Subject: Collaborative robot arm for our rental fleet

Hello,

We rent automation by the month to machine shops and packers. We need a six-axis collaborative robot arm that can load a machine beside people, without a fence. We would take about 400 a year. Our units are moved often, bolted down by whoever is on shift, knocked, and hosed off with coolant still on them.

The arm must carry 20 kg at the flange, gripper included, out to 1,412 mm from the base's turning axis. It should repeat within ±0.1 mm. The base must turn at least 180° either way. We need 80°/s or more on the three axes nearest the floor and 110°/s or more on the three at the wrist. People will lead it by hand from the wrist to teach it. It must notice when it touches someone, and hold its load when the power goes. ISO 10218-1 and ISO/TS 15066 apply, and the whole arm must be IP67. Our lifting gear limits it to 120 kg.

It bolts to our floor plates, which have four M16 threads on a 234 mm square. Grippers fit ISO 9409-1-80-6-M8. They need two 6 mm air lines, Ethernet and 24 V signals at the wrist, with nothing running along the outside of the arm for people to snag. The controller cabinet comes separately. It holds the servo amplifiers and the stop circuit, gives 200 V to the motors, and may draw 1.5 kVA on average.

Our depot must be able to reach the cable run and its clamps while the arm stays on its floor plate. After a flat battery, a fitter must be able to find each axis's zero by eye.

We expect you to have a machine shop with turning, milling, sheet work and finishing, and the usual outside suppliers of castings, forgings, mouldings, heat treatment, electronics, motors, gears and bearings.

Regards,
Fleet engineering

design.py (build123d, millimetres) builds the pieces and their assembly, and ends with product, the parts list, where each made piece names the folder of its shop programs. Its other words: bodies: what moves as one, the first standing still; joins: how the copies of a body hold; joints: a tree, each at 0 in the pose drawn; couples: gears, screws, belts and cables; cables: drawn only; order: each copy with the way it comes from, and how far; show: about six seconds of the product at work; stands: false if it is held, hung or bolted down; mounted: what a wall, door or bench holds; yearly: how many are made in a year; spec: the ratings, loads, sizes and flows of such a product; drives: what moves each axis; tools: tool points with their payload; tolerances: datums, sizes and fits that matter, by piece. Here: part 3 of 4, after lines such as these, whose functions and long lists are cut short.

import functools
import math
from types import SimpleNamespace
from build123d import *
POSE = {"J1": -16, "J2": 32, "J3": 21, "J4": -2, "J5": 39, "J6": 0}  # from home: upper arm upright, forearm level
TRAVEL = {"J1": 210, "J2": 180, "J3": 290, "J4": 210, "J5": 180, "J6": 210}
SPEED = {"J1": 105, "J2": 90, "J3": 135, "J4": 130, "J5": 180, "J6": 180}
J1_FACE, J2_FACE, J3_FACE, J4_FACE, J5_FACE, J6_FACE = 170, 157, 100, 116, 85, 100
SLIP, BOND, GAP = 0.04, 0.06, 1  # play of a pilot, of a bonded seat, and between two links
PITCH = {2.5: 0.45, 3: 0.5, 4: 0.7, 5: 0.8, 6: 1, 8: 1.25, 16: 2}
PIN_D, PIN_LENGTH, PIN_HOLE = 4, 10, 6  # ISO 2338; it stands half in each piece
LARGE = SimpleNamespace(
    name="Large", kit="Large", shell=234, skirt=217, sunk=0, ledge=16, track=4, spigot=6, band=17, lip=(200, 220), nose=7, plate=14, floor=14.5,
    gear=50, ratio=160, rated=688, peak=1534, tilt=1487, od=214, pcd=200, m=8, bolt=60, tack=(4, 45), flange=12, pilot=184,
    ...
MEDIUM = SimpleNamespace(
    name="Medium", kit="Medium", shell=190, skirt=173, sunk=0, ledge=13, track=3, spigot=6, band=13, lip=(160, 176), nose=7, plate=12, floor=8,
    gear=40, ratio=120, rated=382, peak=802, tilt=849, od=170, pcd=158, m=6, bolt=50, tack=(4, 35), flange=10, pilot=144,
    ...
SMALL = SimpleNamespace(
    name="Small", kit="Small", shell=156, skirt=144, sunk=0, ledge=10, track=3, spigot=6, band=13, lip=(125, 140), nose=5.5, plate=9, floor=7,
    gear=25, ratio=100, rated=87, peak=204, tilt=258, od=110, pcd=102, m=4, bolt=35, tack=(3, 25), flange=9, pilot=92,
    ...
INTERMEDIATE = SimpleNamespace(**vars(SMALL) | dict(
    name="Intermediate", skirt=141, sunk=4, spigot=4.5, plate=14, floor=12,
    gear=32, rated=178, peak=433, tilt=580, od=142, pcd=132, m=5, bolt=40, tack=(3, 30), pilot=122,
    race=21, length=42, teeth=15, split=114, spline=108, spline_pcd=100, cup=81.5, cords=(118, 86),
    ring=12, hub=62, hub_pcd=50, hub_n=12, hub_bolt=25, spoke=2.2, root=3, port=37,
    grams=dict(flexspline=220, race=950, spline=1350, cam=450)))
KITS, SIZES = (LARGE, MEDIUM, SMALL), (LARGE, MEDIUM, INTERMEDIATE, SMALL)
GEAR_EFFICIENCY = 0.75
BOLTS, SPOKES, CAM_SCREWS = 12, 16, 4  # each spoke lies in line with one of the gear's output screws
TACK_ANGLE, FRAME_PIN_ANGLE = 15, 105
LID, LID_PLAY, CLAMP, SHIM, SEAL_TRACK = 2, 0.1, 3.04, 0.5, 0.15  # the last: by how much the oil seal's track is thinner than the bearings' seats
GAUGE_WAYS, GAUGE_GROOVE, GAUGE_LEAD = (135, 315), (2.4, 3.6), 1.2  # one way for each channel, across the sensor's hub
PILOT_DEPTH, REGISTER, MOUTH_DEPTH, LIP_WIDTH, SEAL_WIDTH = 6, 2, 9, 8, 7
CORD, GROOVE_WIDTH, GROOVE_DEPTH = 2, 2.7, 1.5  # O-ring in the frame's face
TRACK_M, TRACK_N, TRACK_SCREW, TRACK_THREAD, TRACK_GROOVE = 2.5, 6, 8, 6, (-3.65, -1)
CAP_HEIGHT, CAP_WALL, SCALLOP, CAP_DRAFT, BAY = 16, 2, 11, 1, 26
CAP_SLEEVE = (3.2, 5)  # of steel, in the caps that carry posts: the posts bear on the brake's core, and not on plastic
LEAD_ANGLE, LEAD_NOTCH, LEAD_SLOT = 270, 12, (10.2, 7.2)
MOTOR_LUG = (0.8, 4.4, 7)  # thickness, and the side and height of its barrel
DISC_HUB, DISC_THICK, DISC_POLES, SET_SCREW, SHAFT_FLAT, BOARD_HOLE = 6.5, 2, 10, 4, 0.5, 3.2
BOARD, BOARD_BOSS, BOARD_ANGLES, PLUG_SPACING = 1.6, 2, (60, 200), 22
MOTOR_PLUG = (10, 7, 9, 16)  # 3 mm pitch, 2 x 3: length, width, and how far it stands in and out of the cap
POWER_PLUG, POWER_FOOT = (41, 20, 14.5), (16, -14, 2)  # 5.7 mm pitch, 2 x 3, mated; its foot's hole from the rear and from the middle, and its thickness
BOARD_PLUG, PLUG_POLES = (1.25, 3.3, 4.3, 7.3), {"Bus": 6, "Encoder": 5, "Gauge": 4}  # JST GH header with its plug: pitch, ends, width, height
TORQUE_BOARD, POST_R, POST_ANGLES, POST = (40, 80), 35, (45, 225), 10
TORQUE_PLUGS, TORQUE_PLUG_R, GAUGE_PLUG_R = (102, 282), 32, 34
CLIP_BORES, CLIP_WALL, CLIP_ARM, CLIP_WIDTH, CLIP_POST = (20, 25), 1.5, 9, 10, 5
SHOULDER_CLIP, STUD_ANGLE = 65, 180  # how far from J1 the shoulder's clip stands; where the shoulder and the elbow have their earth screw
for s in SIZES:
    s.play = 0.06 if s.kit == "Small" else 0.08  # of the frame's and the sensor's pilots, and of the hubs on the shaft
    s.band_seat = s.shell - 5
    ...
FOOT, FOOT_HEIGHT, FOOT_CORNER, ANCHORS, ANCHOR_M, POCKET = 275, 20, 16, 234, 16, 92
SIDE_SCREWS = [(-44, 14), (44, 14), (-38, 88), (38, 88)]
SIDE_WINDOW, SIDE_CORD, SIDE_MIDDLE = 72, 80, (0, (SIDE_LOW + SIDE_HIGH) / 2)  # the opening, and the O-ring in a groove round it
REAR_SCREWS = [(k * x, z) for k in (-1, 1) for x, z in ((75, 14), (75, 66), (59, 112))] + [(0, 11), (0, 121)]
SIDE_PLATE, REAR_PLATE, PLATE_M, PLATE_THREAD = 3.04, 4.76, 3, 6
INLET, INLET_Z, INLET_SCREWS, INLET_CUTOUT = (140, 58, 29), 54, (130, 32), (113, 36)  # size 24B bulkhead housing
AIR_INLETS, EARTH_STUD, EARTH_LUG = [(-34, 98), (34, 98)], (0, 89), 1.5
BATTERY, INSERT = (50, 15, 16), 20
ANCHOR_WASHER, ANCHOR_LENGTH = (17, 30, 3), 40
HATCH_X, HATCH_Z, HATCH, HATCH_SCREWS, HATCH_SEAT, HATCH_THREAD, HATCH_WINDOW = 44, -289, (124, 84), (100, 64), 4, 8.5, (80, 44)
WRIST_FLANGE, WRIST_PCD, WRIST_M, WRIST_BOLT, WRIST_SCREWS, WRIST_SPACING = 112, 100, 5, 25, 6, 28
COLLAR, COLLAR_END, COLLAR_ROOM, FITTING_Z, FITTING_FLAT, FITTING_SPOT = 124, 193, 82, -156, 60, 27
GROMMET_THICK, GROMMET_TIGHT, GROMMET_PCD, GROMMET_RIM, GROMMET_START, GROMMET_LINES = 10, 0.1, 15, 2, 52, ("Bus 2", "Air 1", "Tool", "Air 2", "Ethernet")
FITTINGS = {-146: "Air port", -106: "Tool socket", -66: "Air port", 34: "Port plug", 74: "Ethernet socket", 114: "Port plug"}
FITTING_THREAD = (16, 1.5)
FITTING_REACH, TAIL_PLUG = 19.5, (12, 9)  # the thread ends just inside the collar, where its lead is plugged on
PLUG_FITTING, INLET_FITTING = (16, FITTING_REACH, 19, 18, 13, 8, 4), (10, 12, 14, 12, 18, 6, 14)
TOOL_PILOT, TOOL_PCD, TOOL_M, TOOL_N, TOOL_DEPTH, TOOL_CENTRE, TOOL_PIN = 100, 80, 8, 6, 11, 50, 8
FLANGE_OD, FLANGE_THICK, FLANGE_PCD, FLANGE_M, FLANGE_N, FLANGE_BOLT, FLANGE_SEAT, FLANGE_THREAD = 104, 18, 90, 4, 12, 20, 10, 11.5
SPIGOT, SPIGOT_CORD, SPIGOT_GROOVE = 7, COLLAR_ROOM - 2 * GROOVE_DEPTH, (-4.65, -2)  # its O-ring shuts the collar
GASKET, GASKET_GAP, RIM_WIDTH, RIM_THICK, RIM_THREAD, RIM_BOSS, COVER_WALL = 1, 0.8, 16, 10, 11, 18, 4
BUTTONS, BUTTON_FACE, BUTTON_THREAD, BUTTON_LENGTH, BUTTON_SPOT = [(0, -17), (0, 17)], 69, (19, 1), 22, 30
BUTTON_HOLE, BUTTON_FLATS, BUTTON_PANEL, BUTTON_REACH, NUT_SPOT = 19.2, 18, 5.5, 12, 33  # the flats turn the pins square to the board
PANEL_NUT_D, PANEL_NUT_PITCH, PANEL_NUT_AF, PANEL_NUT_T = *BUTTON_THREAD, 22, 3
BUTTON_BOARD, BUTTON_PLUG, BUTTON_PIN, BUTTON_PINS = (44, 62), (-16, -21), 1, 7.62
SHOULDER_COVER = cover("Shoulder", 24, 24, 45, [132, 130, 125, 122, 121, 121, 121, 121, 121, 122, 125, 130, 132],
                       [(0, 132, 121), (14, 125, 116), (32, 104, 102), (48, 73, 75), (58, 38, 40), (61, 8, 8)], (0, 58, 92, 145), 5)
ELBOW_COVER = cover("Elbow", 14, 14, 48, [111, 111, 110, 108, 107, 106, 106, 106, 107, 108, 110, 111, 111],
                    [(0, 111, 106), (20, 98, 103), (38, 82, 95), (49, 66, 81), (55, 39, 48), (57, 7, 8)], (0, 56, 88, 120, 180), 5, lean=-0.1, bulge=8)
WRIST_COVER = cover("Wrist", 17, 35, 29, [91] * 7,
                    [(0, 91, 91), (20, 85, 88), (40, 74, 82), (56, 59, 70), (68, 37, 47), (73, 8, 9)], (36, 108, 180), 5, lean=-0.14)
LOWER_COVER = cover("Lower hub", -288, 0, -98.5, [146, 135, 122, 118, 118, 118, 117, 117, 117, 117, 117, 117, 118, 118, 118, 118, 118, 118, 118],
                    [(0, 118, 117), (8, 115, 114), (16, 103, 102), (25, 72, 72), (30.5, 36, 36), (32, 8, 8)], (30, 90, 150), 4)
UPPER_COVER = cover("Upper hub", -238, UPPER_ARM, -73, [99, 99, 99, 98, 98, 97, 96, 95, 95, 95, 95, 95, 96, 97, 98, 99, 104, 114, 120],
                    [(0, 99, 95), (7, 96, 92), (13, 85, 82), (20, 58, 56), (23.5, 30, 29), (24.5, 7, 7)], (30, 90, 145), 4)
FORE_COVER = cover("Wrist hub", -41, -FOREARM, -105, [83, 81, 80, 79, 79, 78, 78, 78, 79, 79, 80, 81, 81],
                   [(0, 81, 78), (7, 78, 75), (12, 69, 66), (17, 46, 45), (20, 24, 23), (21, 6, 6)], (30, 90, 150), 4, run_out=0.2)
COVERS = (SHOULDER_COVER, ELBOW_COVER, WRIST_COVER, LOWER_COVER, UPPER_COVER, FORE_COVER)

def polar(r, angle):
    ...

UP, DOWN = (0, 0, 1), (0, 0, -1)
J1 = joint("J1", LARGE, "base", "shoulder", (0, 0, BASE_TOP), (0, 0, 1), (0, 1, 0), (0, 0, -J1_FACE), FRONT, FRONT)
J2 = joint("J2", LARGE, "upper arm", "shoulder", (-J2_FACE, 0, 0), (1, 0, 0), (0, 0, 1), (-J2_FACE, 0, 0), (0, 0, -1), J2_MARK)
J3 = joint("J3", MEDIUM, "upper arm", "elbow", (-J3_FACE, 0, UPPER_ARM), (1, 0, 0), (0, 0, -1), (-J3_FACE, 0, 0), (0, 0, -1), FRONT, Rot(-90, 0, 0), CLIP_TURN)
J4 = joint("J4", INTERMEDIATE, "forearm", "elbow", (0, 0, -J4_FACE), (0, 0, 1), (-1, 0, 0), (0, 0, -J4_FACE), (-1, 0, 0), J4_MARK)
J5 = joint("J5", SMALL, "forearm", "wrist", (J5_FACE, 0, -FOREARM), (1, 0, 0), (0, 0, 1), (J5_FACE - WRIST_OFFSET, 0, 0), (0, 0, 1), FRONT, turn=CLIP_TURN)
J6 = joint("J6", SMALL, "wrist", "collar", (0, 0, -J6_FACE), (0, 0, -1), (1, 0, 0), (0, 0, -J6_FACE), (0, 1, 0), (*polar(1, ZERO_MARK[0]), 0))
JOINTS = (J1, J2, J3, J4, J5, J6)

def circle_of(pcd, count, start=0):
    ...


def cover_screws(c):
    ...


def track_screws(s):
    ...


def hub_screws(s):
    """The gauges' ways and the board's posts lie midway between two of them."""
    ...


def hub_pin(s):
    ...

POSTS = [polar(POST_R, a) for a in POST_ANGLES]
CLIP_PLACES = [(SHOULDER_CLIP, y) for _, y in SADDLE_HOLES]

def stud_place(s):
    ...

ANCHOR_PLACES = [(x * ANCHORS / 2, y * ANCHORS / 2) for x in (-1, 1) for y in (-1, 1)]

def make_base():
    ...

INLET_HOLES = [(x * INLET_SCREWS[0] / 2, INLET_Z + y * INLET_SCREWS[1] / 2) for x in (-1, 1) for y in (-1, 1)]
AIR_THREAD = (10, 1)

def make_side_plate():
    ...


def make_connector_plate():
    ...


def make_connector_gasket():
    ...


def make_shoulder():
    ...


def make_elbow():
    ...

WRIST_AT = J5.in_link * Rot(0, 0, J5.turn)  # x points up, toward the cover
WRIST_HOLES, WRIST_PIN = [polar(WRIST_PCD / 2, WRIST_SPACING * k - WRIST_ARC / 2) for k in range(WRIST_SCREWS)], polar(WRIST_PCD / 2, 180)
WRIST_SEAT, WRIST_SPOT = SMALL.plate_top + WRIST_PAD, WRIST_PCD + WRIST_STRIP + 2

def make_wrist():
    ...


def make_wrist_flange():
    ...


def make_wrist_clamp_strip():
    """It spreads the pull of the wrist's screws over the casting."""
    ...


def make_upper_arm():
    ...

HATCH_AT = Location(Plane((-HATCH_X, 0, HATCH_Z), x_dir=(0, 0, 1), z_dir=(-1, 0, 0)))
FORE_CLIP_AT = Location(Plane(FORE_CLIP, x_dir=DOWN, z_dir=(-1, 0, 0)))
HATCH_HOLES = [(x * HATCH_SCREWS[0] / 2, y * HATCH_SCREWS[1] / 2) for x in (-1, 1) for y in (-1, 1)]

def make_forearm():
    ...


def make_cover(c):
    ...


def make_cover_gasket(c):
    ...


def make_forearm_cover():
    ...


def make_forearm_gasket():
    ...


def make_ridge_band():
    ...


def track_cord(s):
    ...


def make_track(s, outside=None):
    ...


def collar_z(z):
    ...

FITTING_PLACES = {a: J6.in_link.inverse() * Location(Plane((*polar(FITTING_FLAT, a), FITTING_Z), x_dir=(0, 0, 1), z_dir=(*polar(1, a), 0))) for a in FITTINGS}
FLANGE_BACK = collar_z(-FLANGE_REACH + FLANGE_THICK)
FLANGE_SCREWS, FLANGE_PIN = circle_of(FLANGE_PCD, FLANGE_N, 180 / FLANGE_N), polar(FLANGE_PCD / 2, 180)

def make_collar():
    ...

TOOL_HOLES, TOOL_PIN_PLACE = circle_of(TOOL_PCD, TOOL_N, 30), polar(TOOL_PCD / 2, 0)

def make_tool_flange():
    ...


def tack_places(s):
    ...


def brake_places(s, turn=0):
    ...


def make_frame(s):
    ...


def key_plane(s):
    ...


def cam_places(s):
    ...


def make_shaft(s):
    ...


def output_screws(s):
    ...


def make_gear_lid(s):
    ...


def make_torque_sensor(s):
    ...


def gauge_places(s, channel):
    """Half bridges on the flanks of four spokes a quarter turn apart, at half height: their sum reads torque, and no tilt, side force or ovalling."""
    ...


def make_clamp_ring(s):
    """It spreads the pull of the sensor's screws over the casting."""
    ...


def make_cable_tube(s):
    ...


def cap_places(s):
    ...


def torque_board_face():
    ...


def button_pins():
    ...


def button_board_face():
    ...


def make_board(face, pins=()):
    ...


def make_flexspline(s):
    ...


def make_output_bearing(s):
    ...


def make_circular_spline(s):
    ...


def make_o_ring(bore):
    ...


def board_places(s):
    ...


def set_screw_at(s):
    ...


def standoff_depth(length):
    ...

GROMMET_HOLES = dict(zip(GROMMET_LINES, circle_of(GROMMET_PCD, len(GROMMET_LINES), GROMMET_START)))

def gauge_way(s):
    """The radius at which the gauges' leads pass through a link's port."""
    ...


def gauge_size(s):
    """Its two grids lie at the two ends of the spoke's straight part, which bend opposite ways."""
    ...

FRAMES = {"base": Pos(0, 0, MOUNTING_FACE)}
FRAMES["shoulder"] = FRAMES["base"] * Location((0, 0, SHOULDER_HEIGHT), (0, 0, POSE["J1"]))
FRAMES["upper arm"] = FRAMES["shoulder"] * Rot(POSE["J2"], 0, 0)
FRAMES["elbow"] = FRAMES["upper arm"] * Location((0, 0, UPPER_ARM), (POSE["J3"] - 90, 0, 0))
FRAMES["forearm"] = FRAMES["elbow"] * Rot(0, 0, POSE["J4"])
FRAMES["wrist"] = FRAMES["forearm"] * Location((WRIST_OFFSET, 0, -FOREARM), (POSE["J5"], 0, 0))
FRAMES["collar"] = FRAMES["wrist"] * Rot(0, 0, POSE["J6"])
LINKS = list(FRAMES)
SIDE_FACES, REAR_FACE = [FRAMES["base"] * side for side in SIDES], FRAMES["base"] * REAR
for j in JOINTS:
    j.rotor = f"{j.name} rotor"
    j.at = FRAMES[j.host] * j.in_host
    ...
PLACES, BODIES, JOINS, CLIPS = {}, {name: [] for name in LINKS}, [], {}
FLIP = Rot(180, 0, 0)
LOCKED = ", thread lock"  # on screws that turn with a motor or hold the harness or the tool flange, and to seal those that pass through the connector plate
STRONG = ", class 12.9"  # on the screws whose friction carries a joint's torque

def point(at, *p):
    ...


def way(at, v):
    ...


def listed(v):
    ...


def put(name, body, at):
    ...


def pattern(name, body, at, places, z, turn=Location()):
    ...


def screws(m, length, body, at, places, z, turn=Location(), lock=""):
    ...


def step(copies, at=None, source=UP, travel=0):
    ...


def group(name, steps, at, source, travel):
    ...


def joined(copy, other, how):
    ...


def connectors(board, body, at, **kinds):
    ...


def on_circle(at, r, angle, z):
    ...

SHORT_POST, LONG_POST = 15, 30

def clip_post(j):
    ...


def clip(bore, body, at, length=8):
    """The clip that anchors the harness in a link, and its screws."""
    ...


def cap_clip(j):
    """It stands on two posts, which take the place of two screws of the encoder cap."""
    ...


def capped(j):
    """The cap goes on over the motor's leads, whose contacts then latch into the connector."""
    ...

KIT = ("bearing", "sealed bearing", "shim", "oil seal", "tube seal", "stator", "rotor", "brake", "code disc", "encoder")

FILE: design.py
def actuator(j):
    s, at, rear, out = j.size, j.at, j.rear, j.out
    named = lambda name: f"{s.kit if name.startswith(KIT) else s.name} {name}"
    fixed = lambda name, place=at: put(named(name), j.host, place)
    turning = lambda name, place=at: put(named(name), j.rotor, place)
    frame, shaft = fixed("frame"), turning("motor shaft", rear)
    steps = [step(frame), step(joined(put("Dowel", j.host, at * Pos(*polar(s.pcd / 2, FRAME_PIN_ANGLE), -PIN_LENGTH / 2)), frame, "press"), at, DOWN, 60)]
    for kind, z, side in (("sealed bearing", s.web, DOWN), ("bearing", s.boss_top - s.bearing[1], UP)):
        if side is UP:
            steps.append(step(joined(fixed("oil seal", at * Pos(0, 0, s.seal_seat)), frame, "press"), at, UP, 50))
        steps.append(step([fixed(f"{kind} outer ring", at * Pos(0, 0, z)), turning(f"{kind} inner ring", at * Pos(0, 0, z))], at, side, 70))
    j.stator, j.magnets = joined(fixed("stator stack"), frame, "glue"), joined(turning("rotor"), shaft, "glue")
    steps.append(step([j.stator, fixed("stator windings")], at, DOWN, 60))
    key = joined(put("Key", j.rotor, rear * key_plane(s).location), shaft, "press")
    steps += group(j.rotor, [step(shaft), step(j.magnets, at, DOWN, 80), step(key, rear, (1, 0, 0), 10)], at, DOWN, 110)
    steps += [step(turning("shim", at * Pos(0, 0, s.boss_top)), at, UP, 10), step(fixed("frame O-ring", at * Pos(0, 0, s.flange - GROOVE_DEPTH / 2)), at, UP, 60)]
    j.flexspline, j.spline, j.cam = fixed("flexspline"), put(named("circular spline"), j.link, out), turning("wave generator", rear)
    j.earth = rear * Rot(0, 0, LEAD_ANGLE) * Pos(s.earth_r, 0, s.rim) * FLIP
    steps += [step([j.flexspline, fixed("output bearing"), j.spline, j.cam], at, UP, 70),
              step(screws(*s.tack, j.host, at, tack_places(s), s.race_top), at, UP, 80),
              step(screws(*s.cam_screw, j.rotor, rear, cam_places(s), s.cam_seat, lock=LOCKED), at, UP, 40),
              step(joined(turning("tube seal", at * Pos(0, 0, s.cam_top - SEAL_WIDTH)), j.cam, "press"), at, UP, 20),
              step(put("Motor earth lug", j.host, j.earth), at, DOWN, 50), step(screws(3, 6, j.host, j.earth, [(0, 0)], MOTOR_LUG[0]), at, DOWN, 50),
              step([fixed("brake field core", rear), fixed("brake coil", rear), fixed("brake armature", rear), turning("brake lining", rear)], at, DOWN, 50),
              step(screws(s.brake_m, s.brake_bolt, j.host, rear, brake_places(s), s.brake_seat, FLIP), at, DOWN, 50)]
    board = rear * Pos(0, 0, s.board_z) * FLIP
    j.encoder_plug = on_circle(board, s.plug_r, -s.plug_angle, BOARD)
    steps += group(f"{j.name} encoder board", connectors(fixed("encoder board", board), j.host, board, Encoder=[j.encoder_plug]), at, DOWN, 30)
    steps += [step(screws(3, 6, j.host, rear, board_places(s), s.board_z - BOARD, FLIP), at, DOWN, 20), step(turning("code disc", rear), at, DOWN, 20),
              step(put("Set screw" + LOCKED, j.rotor, rear * set_screw_at(s)), rear, (1, 0, 0), 8), *capped(j),
              step(put(named("lid O-ring"), j.link, out * Pos(0, 0, s.spline_top - GROOVE_DEPTH / 2)), at, UP, 10), step(put(named("gear lid"), j.link, out), at, UP, 15)]
    sensor = put(named("torque sensor"), j.link, out)
    gauges = [joined(put(f"Strain gauge {gauge_size(s)[0]:g}", j.link, out * place), sensor, "glue") for channel in (0, 1) for place in gauge_places(s, channel)]
    steps += group(f"{j.name} sensor", [
        step(sensor), step(gauges, at, UP, 25), step(joined(put("Dowel", j.link, out * Pos(*hub_pin(s), s.hub_top - PIN_LENGTH / 2)), sensor, "press"), at, UP, 10),
        step(joined(put(named("cable tube"), j.link, out), sensor, "glue"), at, DOWN, 40)], at, UP, s.hub_top - s.cap_back + 10)
    return steps + [step(screws(s.m, s.ring_bolt, j.link, out, output_screws(s), s.ring_top, lock=STRONG), at, UP, 50)]


def drive(j, housing):
    """The tested actuator goes into its housing, and then the seal's track."""
    s, face = j.size, j.at * Pos(0, 0, j.size.depth)
    steps = group(f"{j.name} actuator", actuator(j), j.at, UP, s.depth - s.cap_back + 50)
    steps.append(step(screws(s.m, s.bolt, j.host, j.at, circle_of(s.pcd, BOLTS), s.race_top), j.at, UP, 90))
    track = put({"J4": "Ridge track", "J6": "Collar track"}.get(j.name, f"{s.name} track"), j.host, face)
    if not s.track_screwed:
        return steps + [step(joined(track, housing, "glue"), j.at, UP, 70)]
    cord = put(f"{s.name} track O-ring", j.host, face * Pos(0, 0, sum(TRACK_GROOVE) / 2))
    steps += group(f"{j.name} track", [step(track), step(cord, face, DOWN, 10)], face, UP, 70)
    return steps + [step(pattern(f"Countersunk screw M{TRACK_M}x{TRACK_SCREW}", j.host, face, track_screws(s), s.track), face, UP, 25)]


def sealed(j, housing):
    s = j.size
    steps = [step(joined(put(f"{s.kit} joint seal", j.link, j.out * Pos(0, 0, (s.depth + GAP if j is J6 else s.link_face) + LIP_WIDTH) * FLIP), housing, "press"), j.out, DOWN, 15)]
    if j is J4:
        steps.append(step(joined(put("Ridge band", j.link, FRAMES[j.link] * Pos(0, 0, s.link_face - s.depth - J4_FACE)), housing, "glue"), j.out, DOWN, 25))
    elif j is not J6:
        steps.append(step(joined(put(f"{s.name} band", j.link, FRAMES[j.link] * j.link_mark * Pos(0, 0, s.link_face)), housing, "glue"), j.out, DOWN, 25))
    return steps


def through_opening(j, copies, lift):
    """What is fitted to a link's side of a joint comes in under the slanted cover, or through the collar. J5's flange still lies open."""
    if j.size is SMALL:
        return step(copies, j.out, UP, 75)
    normal = way(FRAMES[j.link] * {"shoulder": SHOULDER_COVER, "elbow": ELBOW_COVER}[j.link].at, UP)
    return {**step(copies), "path": [listed(way(j.out, UP) * lift), listed(normal * 200)]}


def bolted(j):
    """Two guide studs in the hub's threads lead the link over the seal's track; a straight driver then reaches each screw."""
    s = j.size
    return [through_opening(j, put(f"{s.name} clamp ring", j.link, j.out * Pos(0, 0, s.plate_top)), 12),
            through_opening(j, screws(s.hub_m, s.hub_bolt, j.link, j.out, hub_screws(s), s.plate_top + CLAMP, lock=STRONG), s.hub_bolt + 8)]


def stud_at(j):
    return on_circle(j.out, math.hypot(*stud_place(j.size)), STUD_ANGLE, j.size.link_floor)

def torque_board(j):
    out, name, clipped = j.out, f"{j.name} torque board", j in (J3, J5)
    j.torque_plugs = [on_circle(out, TORQUE_PLUG_R, a, j.board) for a in TORQUE_PLUGS]
    j.gauge_plugs = [on_circle(out, GAUGE_PLUG_R, a, j.board) for a in GAUGE_WAYS]
    steps = [through_opening(j, pattern(f"Standoff {POST}", j.link, out, POSTS, j.posts), 25),
             {"group": name, "steps": connectors(put("Torque board", j.link, out * Pos(0, 0, j.board - BOARD)), j.link, out, Bus=j.torque_plugs, Gauge=j.gauge_plugs)},
             through_opening(j, "@" + name, 20), through_opening(j, screws(3, 6, j.link, out, POSTS[clipped:], j.board), 20)]
    if j in (J1, J3):
        steps += [through_opening(j, put("Earth lug", j.link, stud_at(j)), 25), through_opening(j, screws(4, 8, j.link, stud_at(j), [(0, 0)], EARTH_LUG, lock=LOCKED), 25)]
    if j is J1:
        posts = pattern(f"Standoff {LONG_POST}", j.link, out, CLIP_PLACES, j.size.link_floor)
        steps += [step(part, out, UP, 200) for part in (posts, *clip(CLIP_BORES[1], j.link, out * Pos(SHOULDER_CLIP, 0, j.size.link_floor + LONG_POST)))]
    if clipped:
        parts = [put(f"Standoff {CLIP_POST}", j.link, out * Pos(*POSTS[0], j.board)), *clip(CLIP_BORES[0], j.link, out * Location((*POSTS[0], j.board + CLIP_POST), j.turn), 6)]
        steps += [through_opening(j, part, lift) for part, lift in zip(parts, (15, 5, 10))]
    return steps


def wrist_on_flange(wrist):
    """Flange and torque board go onto J5's sensor in the open. The wrist slides over them, and is screwed on under its cover."""
    out, at = J5.out, FRAMES["wrist"] * WRIST_AT
    flange = put("Wrist flange", "wrist", out)
    pin = joined(put("Dowel", "wrist", at * Pos(*WRIST_PIN, SMALL.plate_top - PIN_LENGTH / 2)), flange, "press")
    steps = group("wrist flange", [step(flange), step(pin, out, UP, 10)], out, UP, 20) + bolted(J5) + torque_board(J5)
    steps += group("wrist", [step(wrist), *sealed(J5, wrist)], out, UP, 80)
    return steps + [step(put("Wrist clamp strip", "wrist", at * Pos(0, 0, WRIST_SEAT)), out, UP, 180),
                    step(screws(WRIST_M, WRIST_BOLT, "wrist", at, WRIST_HOLES, WRIST_SEAT + CLAMP, lock=STRONG), out, UP, 180)]


def gasket(name, body, at):
    return step(put(name, body, at * Pos(0, 0, (GASKET_GAP - GASKET) / 2)), at, UP, 40)


BUTTON_BOARD_AT = Pos(BUTTONS[0][0], 0, BUTTON_FACE - BUTTON_LENGTH) * FLIP
BUTTON_PLUG_AT = FRAMES["wrist"] * WRIST_COVER.at * Pos(0, 0, GASKET_GAP) * BUTTON_BOARD_AT * Location((*BUTTON_PLUG, BOARD), 90)


def covered(c, body):
    seat = FRAMES[body] * c.at
    at = seat * Pos(0, 0, GASKET_GAP)
    steps, lid = [gasket(f"{c.name} gasket", body, seat)], put(f"{c.name} cover", body, at)
    if c is WRIST_COVER:
        buttons = [put(name, body, at * Pos(*p, BUTTON_FACE)) for name, p in zip(("Hand-guiding button", "Teach button"), BUTTONS)]
        board = put("Button board", body, at * BUTTON_BOARD_AT)
        JOINS.extend([board, button, "solder"] for button in buttons)
        steps += group("wrist cover", [step(lid), step(buttons, at, UP, 35), step(pattern("Button nut", body, at, BUTTONS, BUTTON_FACE - BUTTON_PANEL, FLIP), at, DOWN, 30),
                                       *group("button board", connectors(board, body, at * FLIP, Bus=[BUTTON_PLUG_AT]), at, DOWN, 55)], at, UP, 60)
    else:
        steps.append(step(lid, at, UP, 60))
    return steps + [step(screws(c.m, c.screw, body, at, cover_screws(c), c.seat), at, UP, 60)]


def plate_screws(at, places, thickness, length):
    return step(pattern(f"Countersunk screw M3x{length}", "base", at, places, thickness), at, UP, 15)


BATTERY_AT = SIDE_FACES[1] * Pos(SIDE_MIDDLE)


def base_plates():
    steps = []
    for at in SIDE_FACES:
        plate = put("Side plate", "base", at)
        steps.append(step(put("Side O-ring", "base", at * Pos(*SIDE_MIDDLE, -GROOVE_DEPTH / 2)), at, UP, 10))
        if at is SIDE_FACES[1]:  # the battery comes out on the left plate
            steps += group("battery plate", [step(plate), step(joined(put("Backup battery", "base", BATTERY_AT), plate, "glue"), at, DOWN, 10)], at, UP, 30)
        else:
            steps.append(step(plate, at, UP, 20))
        steps.append(plate_screws(at, SIDE_SCREWS, SIDE_PLATE, 8))
    at = REAR_FACE * Pos(0, 0, GASKET_GAP)
    steps.append(gasket("Connector gasket", "base", REAR_FACE))
    fitted = [step(put("Connector plate", "base", at)), step(put("Base connector", "base", at * Pos(0, INLET_Z, REAR_PLATE)), at, UP, 30),
              step(screws(4, 8, "base", at, INLET_HOLES, REAR_PLATE + 4, lock=LOCKED), at, UP, 40), step(pattern("Air inlet", "base", at, AIR_INLETS, REAR_PLATE), at, UP, 20),
              step(put("Earth lug", "base", at * Pos(*EARTH_STUD) * FLIP), at, DOWN, 25), step(screws(4, 6, "base", at, [EARTH_STUD], -EARTH_LUG, FLIP, LOCKED), at, DOWN, 25)]
    return steps + group("connector plate", fitted, at, UP, 40) + [plate_screws(at, REAR_SCREWS, REAR_PLATE, 10)]


def housing(name, body):
    return put(name, body, FRAMES[body])


def build():
    base, shoulder, upper, elbow, fore, wrist = (housing(name, body) for name, body in zip(("Base", "Shoulder", "Upper arm", "Elbow", "Forearm", "Wrist"), LINKS))
    collar, hatch = put("Collar", "collar", J6.out), FRAMES["forearm"] * HATCH_AT
    steps = [step(base), step(pattern("Anchor washer", "base", FRAMES["base"], ANCHOR_PLACES, FOOT_HEIGHT), Location(), UP, 200),
             step(pattern("Anchor bolt", "base", FRAMES["base"], ANCHOR_PLACES, FOOT_HEIGHT + ANCHOR_WASHER[2]), Location(), UP, 220), *drive(J1, base)]
    steps += group("shoulder", [step(shoulder), *sealed(J1, shoulder), *sealed(J2, shoulder)], J1.at, UP, 90) + bolted(J1)
    steps += group("upper arm", [step(upper), *drive(J2, upper), *drive(J3, upper)], J2.at, DOWN, 90) + bolted(J2)
    steps += group("elbow", [step(elbow), *sealed(J3, elbow), *sealed(J4, elbow)], J3.at, UP, 70) + bolted(J3)
    steps += group("forearm", [step(fore), *drive(J4, fore), *drive(J5, fore)], J4.at, DOWN, 60) + bolted(J4)
    steps += wrist_on_flange(wrist) + drive(J6, wrist)
    pin = joined(put("Dowel", "collar", J6.out * Pos(*FLANGE_PIN, FLANGE_BACK - PIN_LENGTH / 2)), collar, "press")
    steps += group("collar", [step(collar), *sealed(J6, collar), step(pin, J6.out, UP, 25)], J6.at, UP, 50)
    grommet = joined(put("Collar grommet", "collar", J6.out * Pos(0, 0, (SMALL.hub_top + SMALL.plate_top - GROMMET_THICK) / 2)), collar, "press")
    steps += [step(grommet, J6.out, UP, 75), *bolted(J6)]
    for j in (J2, J1, J4, J3, J6):
        steps += torque_board(j)
    fore_clip, its_screw = clip(CLIP_BORES[0], "forearm", FRAMES["forearm"] * FORE_CLIP_AT)
    through_hatch = [listed(way(FRAMES["forearm"], move)) for move in ((-25, 0, 0), (0, -22, 0), (-105, 0, 0))]
    steps += [*cap_clip(J2), {**step(fore_clip), "path": through_hatch}, step(its_screw, hatch, UP, 130)]
    steps += [step(put(name, "collar", J6.out * FITTING_PLACES[a]), J6.out * FITTING_PLACES[a], UP, 25) for a, name in FITTINGS.items()]
    flange = J6.out * Pos(0, 0, FLANGE_BACK)
    cord = put("Flange O-ring", "collar", flange * Pos(0, 0, sum(SPIGOT_GROOVE) / 2))
    steps += group("tool flange", [step(put("Tool flange", "collar", flange)), step(cord, flange, DOWN, 10)], flange, UP, 25)
    steps.append(step(screws(FLANGE_M, FLANGE_BOLT, "collar", flange, FLANGE_SCREWS, FLANGE_SEAT, lock=STRONG + LOCKED), flange, UP, 30))
    steps += base_plates()
    for c, body in zip(COVERS, ("shoulder", "elbow", "wrist", "upper arm", "upper arm", "forearm")):
        steps += covered(c, body)
    lid = hatch * Pos(0, 0, GASKET_GAP)
    return steps + [gasket("Forearm gasket", "forearm", hatch), step(put("Forearm cover", "forearm", lid), lid, UP, 25),
                    step(screws(4, 12, "forearm", lid, HATCH_HOLES, HATCH_SEAT), lid, UP, 25)]


ORDER = build()

# ================================================================ harness
LOOM_BEND, BEND = 27, 3.17  # the last: the least radius of a bend, in diameters
# The loom's section at the base: each cable's diameter and its place. Those that go past J3 lie within 20, and all within 25.
LANES = {"Tool": (5, 2, 7.1), "Air 1": (6, -5, 4.7), "Air 2": (6, -0.5, -3.5), "Ethernet": (5, 7.2, -1.4), "Bus 1": (3.5, 0.9, -8.1), "Bus 2": (3.5, -4.6, -0.2), "Earth": (3, -0.5, 3.9),
         "J2 motor": (LARGE.cable, 7.6, 4.7), "J3 motor": (MEDIUM.cable, -9.4, 0.5),
         "J4 motor": (SMALL.cable, 4.6, -5.8), "J5 motor": (SMALL.cable, -6, -4.3), "J6 motor": (SMALL.cable, 2.6, 1.2),
         "J2 encoder": (3, 9.6, -4.9), "J3 encoder": (3, 10.9, 0.5), "J4 encoder": (3, -1.5, 1), "J5 encoder": (3, -2.5, -7.9), "J6 encoder": (3, -1.9, 8.1)}
ARM_LOOP = [(140, -18, -8), (185, -18, -8), (185, -24, -56), (114, -24, -56)]  # the turn of J2's motor cable in the arm
# The loom lies folded in the forearm: down from J4, up through the clip, and down again to J5. In the wrist it runs once round under the cover.
FOLD_HEIGHTS, FOLD_FOOT, FOLD_BACK = (-300, -341, -232), [(-40, 23, -425), (18, 42, -431)], [(25, -37, -232), (22, -39, -357)]
WRIST_HEIGHTS, WRIST_LOOP = (64, 78), [(-13, 40, 92), (60, 79, 24), (61, -74, 24), (-8, -42, 107)]
PAST_CLIP, ELBOW_TURN = 19, 48  # how far from a clip's middle a lead turns off; how far from J3 the loom turns toward J4's tube
COLOURS = {"Tool": "grey", "Air": "blue", "Ethernet": "green", "Bus": "black", "Earth": "green", "motor": "orange", "encoder": "black"}


def behind(j):
    """Where the loom leaves the back of an actuator."""
    return j.size.brake_back - CAP_WALL - clip_post(j) - CLIP_BORES[j.size is LARGE] / 2 - CLIP_WALL


def ahead(j):
    if j.size is LARGE:
        return LARGE.link_floor + LONG_POST + CLIP_BORES[1] / 2 + CLIP_WALL
    return j.board + CLIP_POST + CLIP_BORES[0] / 2 + CLIP_WALL


def on(body, *p):
    return body, point(FRAMES[body], *p)


def hosted(j, *p):
    return j.host, point(j.at, *p)


def linked(j, *p):
    return j.link, point(j.out * Rot(0, 0, j.turn), *p)


def sidestep(offset):
    """How far apart the two corners of the loom's shortest S-bend lie, along its run."""
    return offset / math.tan(math.acos(1 - offset / (2 * LOOM_BEND))) + 1


@functools.cache
def loom_line():
    """The corners of its middle. Each link has one anchor, and a loop gives each joint its free length. A corner that is named for a clip is the first past it."""
    x3, x5 = (point(j.in_link, 0, 0, ahead(j)).X for j in (J3, J5))
    low, wide, fold = behind(J1), SHOULDER_CLIP + CLIP_WIDTH / 2 + LOOM_BEND, tuple(point(FRAMES["forearm"].inverse(), *CLIPS["forearm"]))[:2]
    loop = lambda name, body, points: {f"{name} {k + 1}": on(body, *p) for k, p in enumerate(points)}
    return {"inlet": hosted(J1, 100, 0, low), "base clip": hosted(J1, 42, 0, low), "base side": hosted(J1, 0, 72, low), "base corner": hosted(J1, -80, 72, low),
            "base front": hosted(J1, -80, 0, low), "J1 back": hosted(J1, 0, 0, low), "J1 front": linked(J1, 0, 0, ahead(J1)), "shoulder clip": linked(J1, wide, 0, ahead(J1)),
            "shoulder side": on("shoulder", 0, -wide, 0), "J2 front": on("shoulder", 0, 0, 0), "J2 back": hosted(J2, 0, 0, behind(J2)), "arm clip": hosted(J2, 82, 0, behind(J2)),
            "arm foot": on("upper arm", -252, 0, 135), "arm head": hosted(J3, 110, 0, behind(J3)), "J3 back": hosted(J3, 0, 0, behind(J3)),
            "J3 front": linked(J3, 0, 0, ahead(J3)), "elbow clip": on("elbow", x3, 0, -ELBOW_TURN), "J4 front": on("elbow", 0, 0, -ELBOW_TURN - sidestep(-x3)),
            "J4 back": on("forearm", 0, 0, FOLD_HEIGHTS[0]), **loop("fold foot", "forearm", FOLD_FOOT), "fold rise": on("forearm", *fold, FOLD_HEIGHTS[1]),
            "forearm clip": on("forearm", *fold, FOLD_HEIGHTS[2]), **loop("fold back", "forearm", FOLD_BACK),
            "wrist hub": hosted(J5, 62, 0, behind(J5)), "J5 back": hosted(J5, 0, 0, behind(J5)), "J5 front": linked(J5, 0, 0, ahead(J5)),
            "wrist clip": on("wrist", x5, 0, WRIST_HEIGHTS[0]), **loop("wrist loop", "wrist", WRIST_LOOP), "J6 back": on("wrist", 0, 0, WRIST_HEIGHTS[1]),
            "J6 front": linked(J6, 0, 0, collar_z(FITTING_Z))}


@functools.cache
def lane(name):
    """The corners (body, point, radius) of one cable of the loom, which keeps its place in the bundle."""
    line, (d, *place) = list(loom_line().values()), LANES[name]
    offset = way(J1.at, (0, *place))
    found = [(line[0][0], line[0][1] + offset, 0)]
    for (_, a), (body, p), (_, b) in zip(line, line[1:], line[2:]):
        u, v = (p - a).normalized(), (b - p).normalized()
        angle, inward = u.get_angle(v), offset.dot((v - u * u.dot(v)).normalized())
        found.append((body, p + offset - u * inward * math.tan(math.radians(angle) / 2), max(LOOM_BEND - inward, BEND * d)))
        offset = offset.rotate(Axis((0, 0, 0), u.cross(v)), angle)
    return dict(zip(loom_line(), found + [(line[-1][0], line[-1][1] + offset, 0)]))


def run(name, first, last):
    keys = list(loom_line())
    return [lane(name)[key] for key in keys[keys.index(first):keys.index(last) + 1]]


def on_lane(name, j, body, z):
    """Where a cable's straight run through a joint's tube passes the height z of the actuator."""
    p = point(j.at.inverse(), *lane(name)[f"{j.name} front"][1])
    return body, point(j.at, p.X, p.Y, z)


def by_clip(name, key, side):
    """On a cable's straight run through a link's clip: a point before it (-1), or past it (1)."""
    keys = list(loom_line())
    (_, a, _), (body, b, _) = run(name, keys[keys.index(key) - 1], key)
    u = (b - a).normalized()
    return body, b + u * ((CLIPS[body] - b).dot(u) + side * PAST_CLIP)


def cable(d, finish, *stops):
    """A cable that runs straight from corner to corner, and bends round each."""
    stops = [(stop[0], stop[1], stop[2] if len(stop) > 2 and stop[2] else BEND * d) for stop in stops]
    through = [(stops[0][0], stops[0][1], (stops[1][1] - stops[0][1]).normalized())]
    for (_, a, _), (body, p, r), (_, b, _) in zip(stops, stops[1:], stops[2:]):
        u, v = (p - a).normalized(), (b - p).normalized()
        angle = u.get_angle(v)
        start, count = p - u * r * math.tan(math.radians(angle) / 2), math.ceil(angle / 23)
        centre = start + (v - u * u.dot(v)).normalized() * r
        for k in range(count + 1):
            turn = lambda w: w.rotate(Axis((0, 0, 0), u.cross(v)), angle * k / count)
            if (centre + turn(start - centre) - through[-1][1]).dot(turn(u)) > 0.3:
                through.append((body, centre + turn(start - centre), turn(u)))
    end = (stops[-1][0], stops[-1][1], (stops[-1][1] - stops[-2][1]).normalized())
    through = through[:-1] if (end[1] - through[-1][1]).dot(end[2]) < 0.3 else through
    return {"d": d, "finish": finish, "through": [[body, listed(p), listed(w)] for body, p, w in through + [end]]}


def leaving(body, at, top, run):
    """The end of a cable on a plug, and its first corner."""
    return [(body, point(at, 0, 0, top)), (body, point(at, 0, 0, top + run))]


def inlet(x, z, run=14):
    return leaving("base", REAR_FACE * Pos(x, INLET_Z + z, GASKET_GAP + REAR_PLATE) * FLIP, INSERT, run)


def along(a, b, run):
    return a[0], a[1] + (b[1] - a[1]).normalized() * run


def wire(name, *stops):
    return cable(LANES[name][0], next(COLOURS[word] for word in name.split() if word in COLOURS) + " plastic", *stops)


def from_inlet(name, last):
    """From the base connector's insert, or from an air inlet, into the loom and along it."""
    first, second = run(name, "inlet", "base clip")
    across = first[1] - loom_line()["inlet"][1]
    if "Air" in name:
        start = leaving("base", REAR_FACE * Pos(*AIR_INLETS[name == "Air 1"], GASKET_GAP + REAR_PLATE) * FLIP, INLET_FITTING[1], 20)
    else:
        start = inlet(round(-2.5 * across.X), round(across.Z) - 3)
    return [*start, along(first, second, 8), *run(name, "base clip", last)]


def through_grommet(name, z):
    """From the loom's last corner through J6's tube and the collar's grommet, to the height z."""
    hole = lambda z: ("collar", point(J6.out, *GROMMET_HOLES[name], z))
    return [on_lane(name, J6, J6.host, SMALL.rim), hole(SMALL.spline_top), hole(z)]


def motor_plug(j, run):
    if j.size.kit == "Small":
        return leaving(j.host, j.socket, MOTOR_PLUG[3], run)[::-1]
    return leaving(j.host, j.socket * Location((-POWER_FOOT[0], POWER_FOOT[1], POWER_PLUG[2] / 2), (0, 90, 0)), POWER_PLUG[0], run)[::-1]


def motor_cables():
    return [cable(LARGE.cable, "orange plastic", *inlet(-46, -6, 14), *motor_plug(J1, 14)),
            wire("J2 motor", *from_inlet("J2 motor", "arm clip"), *(hosted(J2, *p) for p in ARM_LOOP), *motor_plug(J2, 16)),
            wire("J3 motor", *from_inlet("J3 motor", "arm foot"), along(*run("J3 motor", "arm foot", "arm head")[::-1], 25), *motor_plug(J3, 22)),
            wire("J4 motor", *from_inlet("J4 motor", "fold rise"), by_clip("J4 motor", "forearm clip", 1), *motor_plug(J4, 18)),
            wire("J5 motor", *from_inlet("J5 motor", "wrist hub"), *motor_plug(J5, 19)),
            wire("J6 motor", *from_inlet("J6 motor", "wrist clip"), *motor_plug(J6, 50))]


def encoder_cables():
    plug = lambda j, rise: leaving(j.host, j.encoder_plug, BOARD_PLUG[3], rise)[::-1]
    return [cable(LANES["J2 encoder"][0], "black plastic", *inlet(34, 4), *plug(J1, 14)),
            wire("J2 encoder", *from_inlet("J2 encoder", "J2 back"), by_clip("J2 encoder", "arm clip", 1), hosted(J2, 70, 62, behind(J2)), *plug(J2, 18)),
            wire("J3 encoder", *from_inlet("J3 encoder", "arm head"), *plug(J3, 22)),
            wire("J4 encoder", *from_inlet("J4 encoder", "forearm clip"), *plug(J4, 20)),
            wire("J5 encoder", *from_inlet("J5 encoder", "wrist hub"), *plug(J5, 24)),
            wire("J6 encoder", *from_inlet("J6 encoder", "J5 front"), by_clip("J6 encoder", "wrist clip", 1), *plug(J6, 58))]


def tool_lines():
    ends = {"Air 2": -146, "Tool": -106, "Air 1": -66, "Ethernet": 74}
    tail = lambda name: ("collar", point(J6.out * FITTING_PLACES[ends[name]], 0, 0, -FITTING_REACH - TAIL_PLUG[1] * ("Air" not in name)))
    return [wire(name, *from_inlet(name, "J6 back"), *through_grommet(name, collar_z(FITTING_Z)), tail(name)) for name in ends]


def bus_cables():
    """From board to board. Between a joint and a plug, each lead passes the anchor of the plug's link; so two lie side by side in a clip."""
    plug = lambda j, k, rise=11.5: leaving(j.link, j.torque_plugs[k], BOARD_PLUG[3], rise)
    onward = lambda name, key, start, last: [*start, by_clip(name, key, -1), *run(name, key, last)]

    def back_to(name, key, end):
        (body, before), (_, past) = (by_clip(name, key, side) for side in (-1, 1))
        u = (past - before).normalized()
        return [(body, past), (body, end[1][1] + u * (past - end[1][1]).dot(u)), *end[::-1]]
    return [wire("Bus 1", *from_inlet("Bus 1", "J1 front"), *back_to("Bus 1", "shoulder clip", plug(J1, 0, 30))), wire("Bus 1", *plug(J1, 1, 30), *plug(J2, 1, 30)[::-1]),
            wire("Bus 2", *onward("Bus 2", "shoulder clip", plug(J2, 0, 30), "J3 front"), *back_to("Bus 2", "elbow clip", plug(J3, 1))), wire("Bus 2", *plug(J3, 0, 16), *plug(J4, 1, 16)[::-1]),
            wire("Bus 1", *onward("Bus 1", "elbow clip", plug(J4, 0, 42), "J5 front"), *back_to("Bus 1", "wrist clip", plug(J5, 0))),
            wire("Bus 2", *onward("Bus 2", "wrist clip", plug(J5, 1, 14), "J6 back"), *through_grommet("Bus 2", J6.board + BOARD_PLUG[3] + 11.5), *plug(J6, 0)[::-1]),
            wire("Bus 2", *plug(J5, 1, 14), *leaving("wrist", BUTTON_PLUG_AT, BOARD_PLUG[3], 12)[::-1])]


def earth_leads():
    """From the base connector to the plate's screw, and on to the two links that hold no motor."""
    barrel = lambda body, at: [(body, point(at, x, 0, 2)) for x in (15, 27)]
    plate = REAR_FACE * Pos(*EARTH_STUD, GASKET_GAP) * FLIP
    base = [*barrel("base", plate), ("base", point(plate, 27, 0, 28))]
    shoulder, elbow = ([*barrel(j.link, stud_at(j)), (j.link, point(stud_at(j), 27, 0, rise))] for j, rise in ((J1, 56), (J3, 50)))
    back = lambda j, rise: on_lane("Earth", j, j.link, j.size.link_floor + rise)
    return [wire("Earth", *base, *inlet(27, 12, 12)[::-1]), wire("Earth", *base, *from_inlet("Earth", "J1 back")[2:], back(J1, 56), *shoulder[::-1]),
            wire("Earth", *shoulder[:2], ("shoulder", point(stud_at(J1), 27, 0, 110)), along(*run("Earth", "J2 front", "J2 back"), 40),
                 *run("Earth", "J2 back", "J3 back"), back(J3, 50), *elbow[::-1])]


def motor_leads(j):
    """Three phases, the brake's pair and earth: through the brake's notch to the connector."""
    s, lead, coil = j.size, j.rear * Rot(0, 0, LEAD_ANGLE), j.size.rim - 9
    at = lambda x, y, z: (j.host, point(lead, s.leads + x, y, z))

    def end(x, y, k):
        if s.kit == "Small":
            return [at(x, y, s.cap_back + MOTOR_PLUG[2])]
        pin = j.socket * Pos(-POWER_FOOT[0], POWER_FOOT[1] + 5.7 * (k % 3 - 1), POWER_PLUG[2] / 2 + 5.7 * (k // 3 - 0.5))
        return [at(x, y, point(lead.inverse(), *pin.position).Z), (j.host, point(pin, -6, 0, 0)), (j.host, pin.position)]
    found = [cable(1.6, f"{colour} plastic", at(0, y, s.stack_end - s.overhang), *end(0, y, 3 + k)) for k, (y, colour) in enumerate(((-3.4, "brown"), (-1.7, "black"), (0, "grey")))]
    found += [cable(1.4, f"{colour} plastic", at(-4, y, coil), at(1, y, coil), *end(1, y, k)) for k, (y, colour) in enumerate(((1.8, "red"), (3.4, "blue")))]
    return found + [cable(1.6, "green plastic", *leaving(j.host, j.earth * Pos(0, MOTOR_LUG[1]), MOTOR_LUG[2], 3), at(2.4, -2, s.brake_back - 2), *end(2.4, -2, 2))]


def gauge_leads(j, channel):
    """Fine wires join a channel's four gauges into one bridge. Its lead crosses the hub in a groove, and comes up through the link's port to its plug."""
    s, places = j.size, gauge_places(j.size, channel)
    on_sensor = lambda r, angle, z: (j.link, point(j.out, *polar(r, angle), z))
    tab = lambda at, x, z, off=0.4: (j.link, point(j.out, *tuple(point(at, x, 0, off))[:2], z))
    top, high, middle = places[0].position.Z + gauge_size(s)[1] / 2, s.ring_top + 1.2 + channel, sum(s.window) / 2
    found = []
    for k, (a, b) in enumerate(zip(places, places[1:])):
        arc = [on_sensor(middle, GAUGE_WAYS[channel] - (1 - 2 * channel) * (180 / SPOKES + 90 * k + 18 * n), high) for n in range(1, 5)]
        found.append(cable(0.6, "white plastic", tab(a, 1, top), tab(a, 1, high), *arc, tab(b, -1, high), tab(b, -1, top)))
    angle, groove, inner = GAUGE_WAYS[channel], s.hub_top - GAUGE_GROOVE[1] + GAUGE_LEAD / 2 + 0.1, gauge_way(s)
    bend, off = BEND * GAUGE_LEAD, GAUGE_LEAD / 2 + 0.1
    start = [tab(places[0], 0, top, off), tab(places[0], 0, groove, off), on_sensor(s.hub / 2, angle, groove), on_sensor(inner, angle, groove)]
    end = [on_sensor(inner, angle, j.board + 2), on_sensor(GAUGE_PLUG_R - 6, angle, j.board + BOARD_PLUG[3] + bend), *leaving(j.link, j.gauge_plugs[channel], BOARD_PLUG[3], bend)[::-1]]
    return found + [cable(GAUGE_LEAD, "white plastic", *start, *end)]


def short_leads():
    found = [cable(2, f"{colour} plastic", *leaving("base", BATTERY_AT * Pos(0, z, 0) * FLIP, BATTERY[2], 14), on("base", -100, 30, 46 + z), on("base", -50, 95, 46 + z),
                   *inlet(46, z - 8, 16)[::-1]) for z, colour in ((-1.5, "red"), (1.5, "black"))]
    return found + [lead for j in JOINTS for lead in motor_leads(j) + gauge_leads(j, 0) + gauge_leads(j, 1)]


# ================================================================ the pieces
PIECES = {}


def made(name, material, finish, **more):
    PIECES[name] = {"folder": name.lower().replace(" ", "_").replace("-", "_"), "material": material, "finish": finish, **more}


def bought(name, what, material=None, finish=None, grams=None, **more):
    PIECES[name] = {key: value for key, value in dict(bought=what, material=material, finish=finish, grams=grams, **more).items() if value is not None}


def threads(places, d, z0, z1, male=False, pitch=None, at=Location()):
    return [{"male": male, "d": d, "pitch": pitch or PITCH[d], "from": listed(point(at, x, y, z0)), "to": listed(point(at, x, y, z1))} for x, y in places]


CENTRE = [(0, 0)]
WHITE, BLUE, ALLOY, CASTING, STAINLESS, STEEL, RUBBER = "#eef2f4 paint", "#1763ad paint", "aluminium 6061-T6", "aluminium A356", "stainless steel 304", "alloy steel 42CrMo4", "rubber NBR"
# The foundry solution treats and ages the base and the five links to T6, before they are machined
for name in ("Base", "Shoulder", "Upper arm", "Elbow", "Forearm", "Wrist", "Forearm cover", *(f"{c.name} cover" for c in COVERS)):
    made(name, CASTING, WHITE)
for name in ("Connector gasket", "Forearm gasket", *(f"{c.name} gasket" for c in COVERS)):
    made(name, RUBBER, "grey rubber")
made("Collar", ALLOY, WHITE)
made("Ridge band", ALLOY, BLUE)
made("Wrist flange", ALLOY, "aluminium")
made("Wrist clamp strip", "steel C45", "zinc steel")
for name in ("Tool flange", "Ridge track", "Collar track"):
    made(name, STAINLESS, "stainless steel")
for name in ("Side plate", "Connector plate"):
    made(name, STAINLESS, "blackened steel")
for name in ("Torque board", "Button board"):
    made(name, "FR4", "green plastic")
for s in SIZES:
    n, g = s.name, s.grams
    made(f"{n} frame", ALLOY, "aluminium")
    made(f"{n} motor shaft", STEEL, "ground steel")
    made(f"{n} gear lid", STEEL, "bright steel")
    made(f"{n} torque sensor", STEEL, "bright steel")
    made(f"{n} clamp ring", "steel C45", "zinc steel")
    made(f"{n} cable tube", STAINLESS, "stainless steel")
    gear = f"strain wave reducer with crossed roller bearing, hat unit size {s.gear}, {s.ratio} to 1, rated {s.rated} N m, peak {s.peak} N m, tilting moment {s.tilt} N m"
    bought(f"{n} flexspline", gear, "steel", "bright steel", g["flexspline"])
    bought(f"{n} output bearing", gear, "bearing steel", "ground steel", g["race"])
    bought(f"{n} circular spline", gear, "bearing steel", "ground steel", g["spline"], threads=threads(output_screws(s), s.m, s.spline_top, s.spline_top - s.ring_bolt + s.ring - 2))
    bought(f"{n} wave generator", gear, "steel", "blackened steel", g["cam"])
    bought(f"{n} frame O-ring", f"ORING {s.cords[0]}x{CORD}", RUBBER)
    bought(f"{n} lid O-ring", f"ORING {s.cords[1]}x{CORD}", RUBBER)
    if s.track_screwed:
        bought(f"{n} track O-ring", f"ORING {track_cord(s)}x{CORD}", RUBBER)
for s in KITS:
    n, g = s.name, s.grams
    made(f"{n} band", ALLOY, BLUE)
    made(f"{n} track", STAINLESS, "stainless steel")
    made(f"{n} encoder cap", "PC-ABS", "black plastic")
    made(f"{n} encoder board", "FR4", "green plastic")
    motor = f"frameless servo motor {s.stator} x {s.stack}, 200 V, {s.amps} A, {s.torque} N m, peak {s.motor_peak} N m"
    bought(f"{n} stator stack", motor, "electrical steel", "dark grey steel", g["stack"])
    bought(f"{n} stator windings", motor, "copper", "copper", g["windings"])
    bought(f"{n} rotor", motor, "steel", "nickel", g["rotor"])
    # The front bearing runs in the gear's grease; the rear one lies in the dry motor room, and keeps its own
    for kind, seals in (("bearing", ""), ("sealed bearing", "-2RS, sealed on both sides, greased for life")):
        bearing = f"deep groove ball bearing {s.bearing_name}{seals}, {s.journal} x {s.bearing[0]} x {s.bearing[1]}, {s.bearing_kn} kN"
        bought(f"{n} {kind} outer ring", bearing, "bearing steel", "ground steel", g["outer"])
        bought(f"{n} {kind} inner ring", bearing, "bearing steel", "ground steel", g["inner"])
    bought(f"{n} shim", f"precision shim ring {s.journal} x {s.journal + 4} x {SHIM}, picked in steps of 0.02 for 0.03 of end play", "steel", "bright steel")
    for name, sizes in (("oil seal", (s.journal, *s.oil_seal)), ("tube seal", (s.sleeve, s.cam_seal, SEAL_WIDTH)), ("joint seal", (*s.lip, LIP_WIDTH))):
        bought(f"{n} {name}", "rotary shaft seal {} x {} x {}, type A, fkm".format(*sizes), "rubber FKM", "black rubber")
    brake = f"spring-applied holding brake {s.barrel} mm, 24 V, 12 W, {s.brake_torque} N m"
    bought(f"{n} brake field core", brake, "steel", "zinc steel", g["field"],
           threads=threads(cap_places(s), 3, s.brake_back, s.brake_back + 6) + threads(board_places(s), 3, s.board_z, s.board_z + 6))
    bought(f"{n} brake coil", brake, "copper", "copper", g["coil"])
    bought(f"{n} brake armature", brake, "steel", "bright steel", g["armature"])
    bought(f"{n} brake lining", brake, "steel", "brown plastic", g["lining"])
    bought(f"{n} code disc", f"magnetic code disc {s.disc} mm, {DISC_POLES} poles, on a hub", "aluminium", "dark grey steel", g["disc"],
           threads=threads(CENTRE, 3, 1, SHAFT_FLAT - SET_SCREW, at=set_screw_at(s)))
    bought(f"Strain gauge {gauge_size(s)[0]:g}", "foil strain gauge, half bridge, 1000 ohm, {:g} x {:g}".format(*gauge_size(s)), "polyimide", "orange plastic")
for name in PLACES:
    if name.startswith("Screw"):
        size, strong = name.split(",")[0].split()[1], STRONG in name
        outside = size in ("M5x20", "M4x6", "M4x8", "M4x12") and not strong
        flaked = name.endswith(STRONG + LOCKED)  # the tool flange's screws get wet, and have a zinc flake coat
        bought(name, "ISO4762 " + size + " 12.9" * strong, finish="stainless steel" if outside else "zinc steel" if flaked else "blackened steel")
    elif name.startswith("Countersunk"):
        bought(name, "ISO10642 " + name.split()[2], finish="stainless steel")
    elif name.startswith("Standoff"):
        length = int(name.split()[1])
        bought(name, f"male-female hexagon standoff M3 x {length} + 6, 5.5 across flats, steel, with a locking patch", "steel", "zinc steel",
               threads=threads(CENTRE, 3, 0, -6, True) + threads(CENTRE, 3, length, length - standoff_depth(length)))
bought("Flange O-ring", f"ORING {SPIGOT_CORD:g}x{CORD}", RUBBER)
bought("Side O-ring", f"ORING {SIDE_CORD}x{CORD}", RUBBER)
bought("Anchor bolt", f"ISO4762 M{ANCHOR_M}x{ANCHOR_LENGTH}", finish="stainless steel")
bought("Anchor washer", f"ISO7089 M{ANCHOR_M}", finish="stainless steel")
bought("Set screw" + LOCKED, f"ISO4026 M3x{SET_SCREW}")
bought("Dowel", f"ISO2338 {PIN_D}x{PIN_LENGTH}")
bought("Key", "parallel key DIN6885 A 4 x 4 x 10, steel C45", "steel C45", "bright steel")
bought(f"Harness clip {CLIP_BORES[0]}", f"rubber-lined steel P-clip for a {CLIP_BORES[0]} mm bundle, 10 wide, M3", "steel", "zinc steel", 7)
bought(f"Harness clip {CLIP_BORES[1]}", f"rubber-lined steel saddle clamp with base strip for a {CLIP_BORES[1]} mm bundle, 10 wide, two M3", "steel", "zinc steel", 11)

bought("Cap sleeve", "knurled steel compression limiter {} x {} x {}".format(*CAP_SLEEVE, CAP_WALL), "steel", "zinc steel")
bought("Collar grommet", f"slit multi-hole cable insert {SMALL.port} x {GROMMET_THICK}, as for an M40 gland", RUBBER, "black rubber")
for kind, poles in PLUG_POLES.items():
    bought(f"{kind} connector", f"JST GH {poles}-pin header with its keyed plug, 50 V, 1 A", "PA6", "white plastic", 0.4)
bought("Motor connector", "latching panel socket with its keyed plug, 3 mm pitch, 6 poles, 600 V, 8.5 A", "PA6", "black plastic", 3)
bought("Power connector", "latching socket on a steel mounting foot with its keyed plug, 5.7 mm pitch, 6 poles, 600 V, 23 A", "PA6", "black plastic", 14)
for name, what in (("Tool socket", "M12 bulkhead feed-through with a plug on its inner end, 8 poles, 30 V, 2 A"), ("Ethernet socket", "M12 X-coded bulkhead feed-through with a plug on its inner end, Cat 6"),
                   ("Air port", "push-in bulkhead union for 6 mm tube, 10 bar"), ("Port plug", "hexagon blanking plug")):
    bought(name, what + ", M16 x 1.5, with its O-ring", "brass", "nickel", 25, threads=threads(CENTRE, FITTING_THREAD[0], 0, -FITTING_REACH, True, FITTING_THREAD[1]))
bought("Air inlet", "push-in bulkhead union for 6 mm tube, 10 bar, M10 x 1, with its O-ring", "brass", "nickel", 12, threads=threads(CENTRE, AIR_THREAD[0], 0, -12, True, AIR_THREAD[1]))
for name, what, finish in (("Hand-guiding button", "with a 29 mm dome", "#12c27d plastic"), ("Teach button", "flush", "stainless steel")):
    bought(name, f"sealed push button 19 mm, momentary, {what}, with flats, O-ring and board pins, 24 V, 1 A", "stainless steel", finish, 22,
           threads=threads(CENTRE, BUTTON_THREAD[0], 0, -BUTTON_REACH, True, BUTTON_THREAD[1]))
bought("Button nut", "thin panel nut M19x1, hexagon 22, 3 thick, brass", "brass", "nickel", 3.8, threads=threads(CENTRE, PANEL_NUT_D, 0, PANEL_NUT_T, False, PANEL_NUT_PITCH))
# Its six modules: J1 and J2 one each (3 x 40 A and 4 x 10 A); 8 x 16 A and 12 x 10 A for the other four motors and brakes; 36 x 4 A for encoders, bus and tool; Cat 6
bought("Base connector", "heavy-duty bulkhead connector, size 24B, with lever, flange gasket and six modules, 400 V, 40 A", "aluminium", "grey paint", 380)
bought("Backup battery", "lithium backup battery 3.6 V, 1.2 Ah, in a self-adhesive holder with fuse", "ABS", "black plastic", 20)
bought("Earth lug", "serrated crimp ring terminal M4, 2.5 mm2", "copper", "tin", 1)
bought("Motor earth lug", "serrated crimp ring terminal M3, 0.75 mm2, bent at 90 degrees", "copper", "tin", 0.3)


def hinges():
    for j, parent, child, axis in zip(JOINTS, LINKS, LINKS[1:], (UP, (1, 0, 0), (1, 0, 0), UP, (1, 0, 0), UP)):
        line = {"type": "hinge", "at": listed(point(j.at, 0, 0, j.size.race_top)), "axis": listed(way(FRAMES[child], axis))}
        yield {"name": j.name, "on": parent, "moves": child, **line, "range": [-TRAVEL[j.name] - POSE[j.name], TRAVEL[j.name] - POSE[j.name]]}
        yield {"name": j.rotor, "on": j.host, "moves": j.rotor, **line}


def gearing(j):
    """The flexspline is held, so the motor turns once more than the ratio for each turn of the circular spline."""
    carried = LINKS.index(j.host) > LINKS.index(j.link)
    return {"follows": j.rotor, "drive": j.name, "ratio": (j.size.ratio + 1) * (-1 if carried else 1), "between": [j.cam, j.flexspline if carried else j.spline], "unit": True}


def rating(j):
    """What the motor gives through the gear, or what the gear bears, whichever is less."""
    s = j.size
    through = lambda torque: int(torque * (s.ratio + 1) * GEAR_EFFICIENCY)
    return {"joint": j.name, "by": [j.stator, j.magnets], "rated": min(s.rated, through(s.torque)), "peak": min(s.peak, through(s.motor_peak)), "speed": SPEED[j.name], "brake": True}


def tolerances():
    on_round = lambda d, z, size: {"at": [d / 2, 0, z], "size": size}
    found = {"Tool flange": {"features": [on_round(TOOL_PILOT, FLANGE_THICK - 3, "h8"), on_round(TOOL_CENTRE, FLANGE_THICK - 3, "H7"),
                                          {"at": [*TOOL_PIN_PLACE, FLANGE_THICK - 4], "d": TOOL_PIN, "size": "H7"}]}}
    for s in SIZES:
        od, width = s.bearing
        found[f"{s.name} frame"] = {"features": [on_round(od, z, "H7") for z in (s.web + width / 2, s.boss_top - width / 2)]}
        found[f"{s.name} motor shaft"] = {"features": [on_round(s.journal, s.web + width / 2, "js5")]}
    return found


def copies(name, piece):
    return [at * piece for at in PLACES[name]]


if __name__ == "__main__":
    assembly = Compound(children=[
        *copies("Base", make_base()),  # Base
        *copies("Shoulder", make_shoulder()),  # Shoulder
        *copies("Upper arm", make_upper_arm()),  # Upper arm
        *copies("Elbow", make_elbow()),  # Elbow
        *copies("Forearm", make_forearm()),  # Forearm
        *copies("Wrist", make_wrist()),  # Wrist
        *copies("Wrist flange", make_wrist_flange()),  # Wrist flange
        *copies("Wrist clamp strip", make_wrist_clamp_strip()),  # Wrist clamp strip
        *copies("Collar", make_collar()),  # Collar
        *copies("Tool flange", make_tool_flange()),  # Tool flange
        *copies("Forearm cover", make_forearm_cover()),  # Forearm cover
        *copies("Forearm gasket", make_forearm_gasket()),  # Forearm gasket
        *copies("Side plate", make_side_plate()),  # Side plate
        *copies("Connector plate", make_connector_plate()),  # Connector plate
        *copies("Side O-ring", make_o_ring(SIDE_CORD)),  # Side O-ring
        *copies("Connector gasket", make_connector_gasket()),  # Connector gasket
        *copies("Ridge band", make_ridge_band()),  # Ridge band
        *copies("Ridge track", make_track(INTERMEDIATE, INTERMEDIATE.shell)),  # Ridge track
        *copies("Collar track", make_track(SMALL)),  # Collar track
        *copies("Torque board", make_board(torque_board_face())),  # Torque board
        *copies("Button board", make_board(button_board_face(), button_pins())),  # Button board
        *copies("Shoulder cover", make_cover(SHOULDER_COVER)),  # Shoulder cover
        *copies("Shoulder gasket", make_cover_gasket(SHOULDER_COVER)),  # Shoulder gasket
        *copies("Elbow cover", make_cover(ELBOW_COVER)),  # Elbow cover
        *copies("Elbow gasket", make_cover_gasket(ELBOW_COVER)),  # Elbow gasket
        *copies("Wrist cover", make_cover(WRIST_COVER)),  # Wrist cover
        *copies("Wrist gasket", make_cover_gasket(WRIST_COVER)),  # Wrist gasket
        *copies("Lower hub cover", make_cover(LOWER_COVER)),  # Lower hub cover
        *copies("Lower hub gasket", make_cover_gasket(LOWER_COVER)),  # Lower hub gasket
        *copies("Upper hub cover", make_cover(UPPER_COVER)),  # Upper hub cover
        *copies("Upper hub gasket", make_cover_gasket(UPPER_COVER)),  # Upper hub gasket
        *copies("Wrist hub cover", make_cover(FORE_COVER)),  # Wrist hub cover
        *copies("Wrist hub gasket", make_cover_gasket(FORE_COVER)),  # Wrist hub gasket
        *copies("Large frame", make_frame(LARGE)),  # Large frame
        *copies("Large motor shaft", make_shaft(LARGE)),  # Large motor shaft
        *copies("Large gear lid", make_gear_lid(LARGE)),  # Large gear lid
        *copies("Large torque sensor", make_torque_sensor(LARGE)),  # Large torque sensor
        *copies("Large clamp ring", make_clamp_ring(LARGE)),  # Large clamp ring
        *copies("Large cable tube", make_cable_tube(LARGE)),  # Large cable tube
        *copies("Large flexspline", make_flexspline(LARGE)),  # Large flexspline
        *copies("Large output bearing", make_output_bearing(LARGE)),  # Large output bearing
        *copies("Large circular spline", make_circular_spline(LARGE)),  # Large circular spline
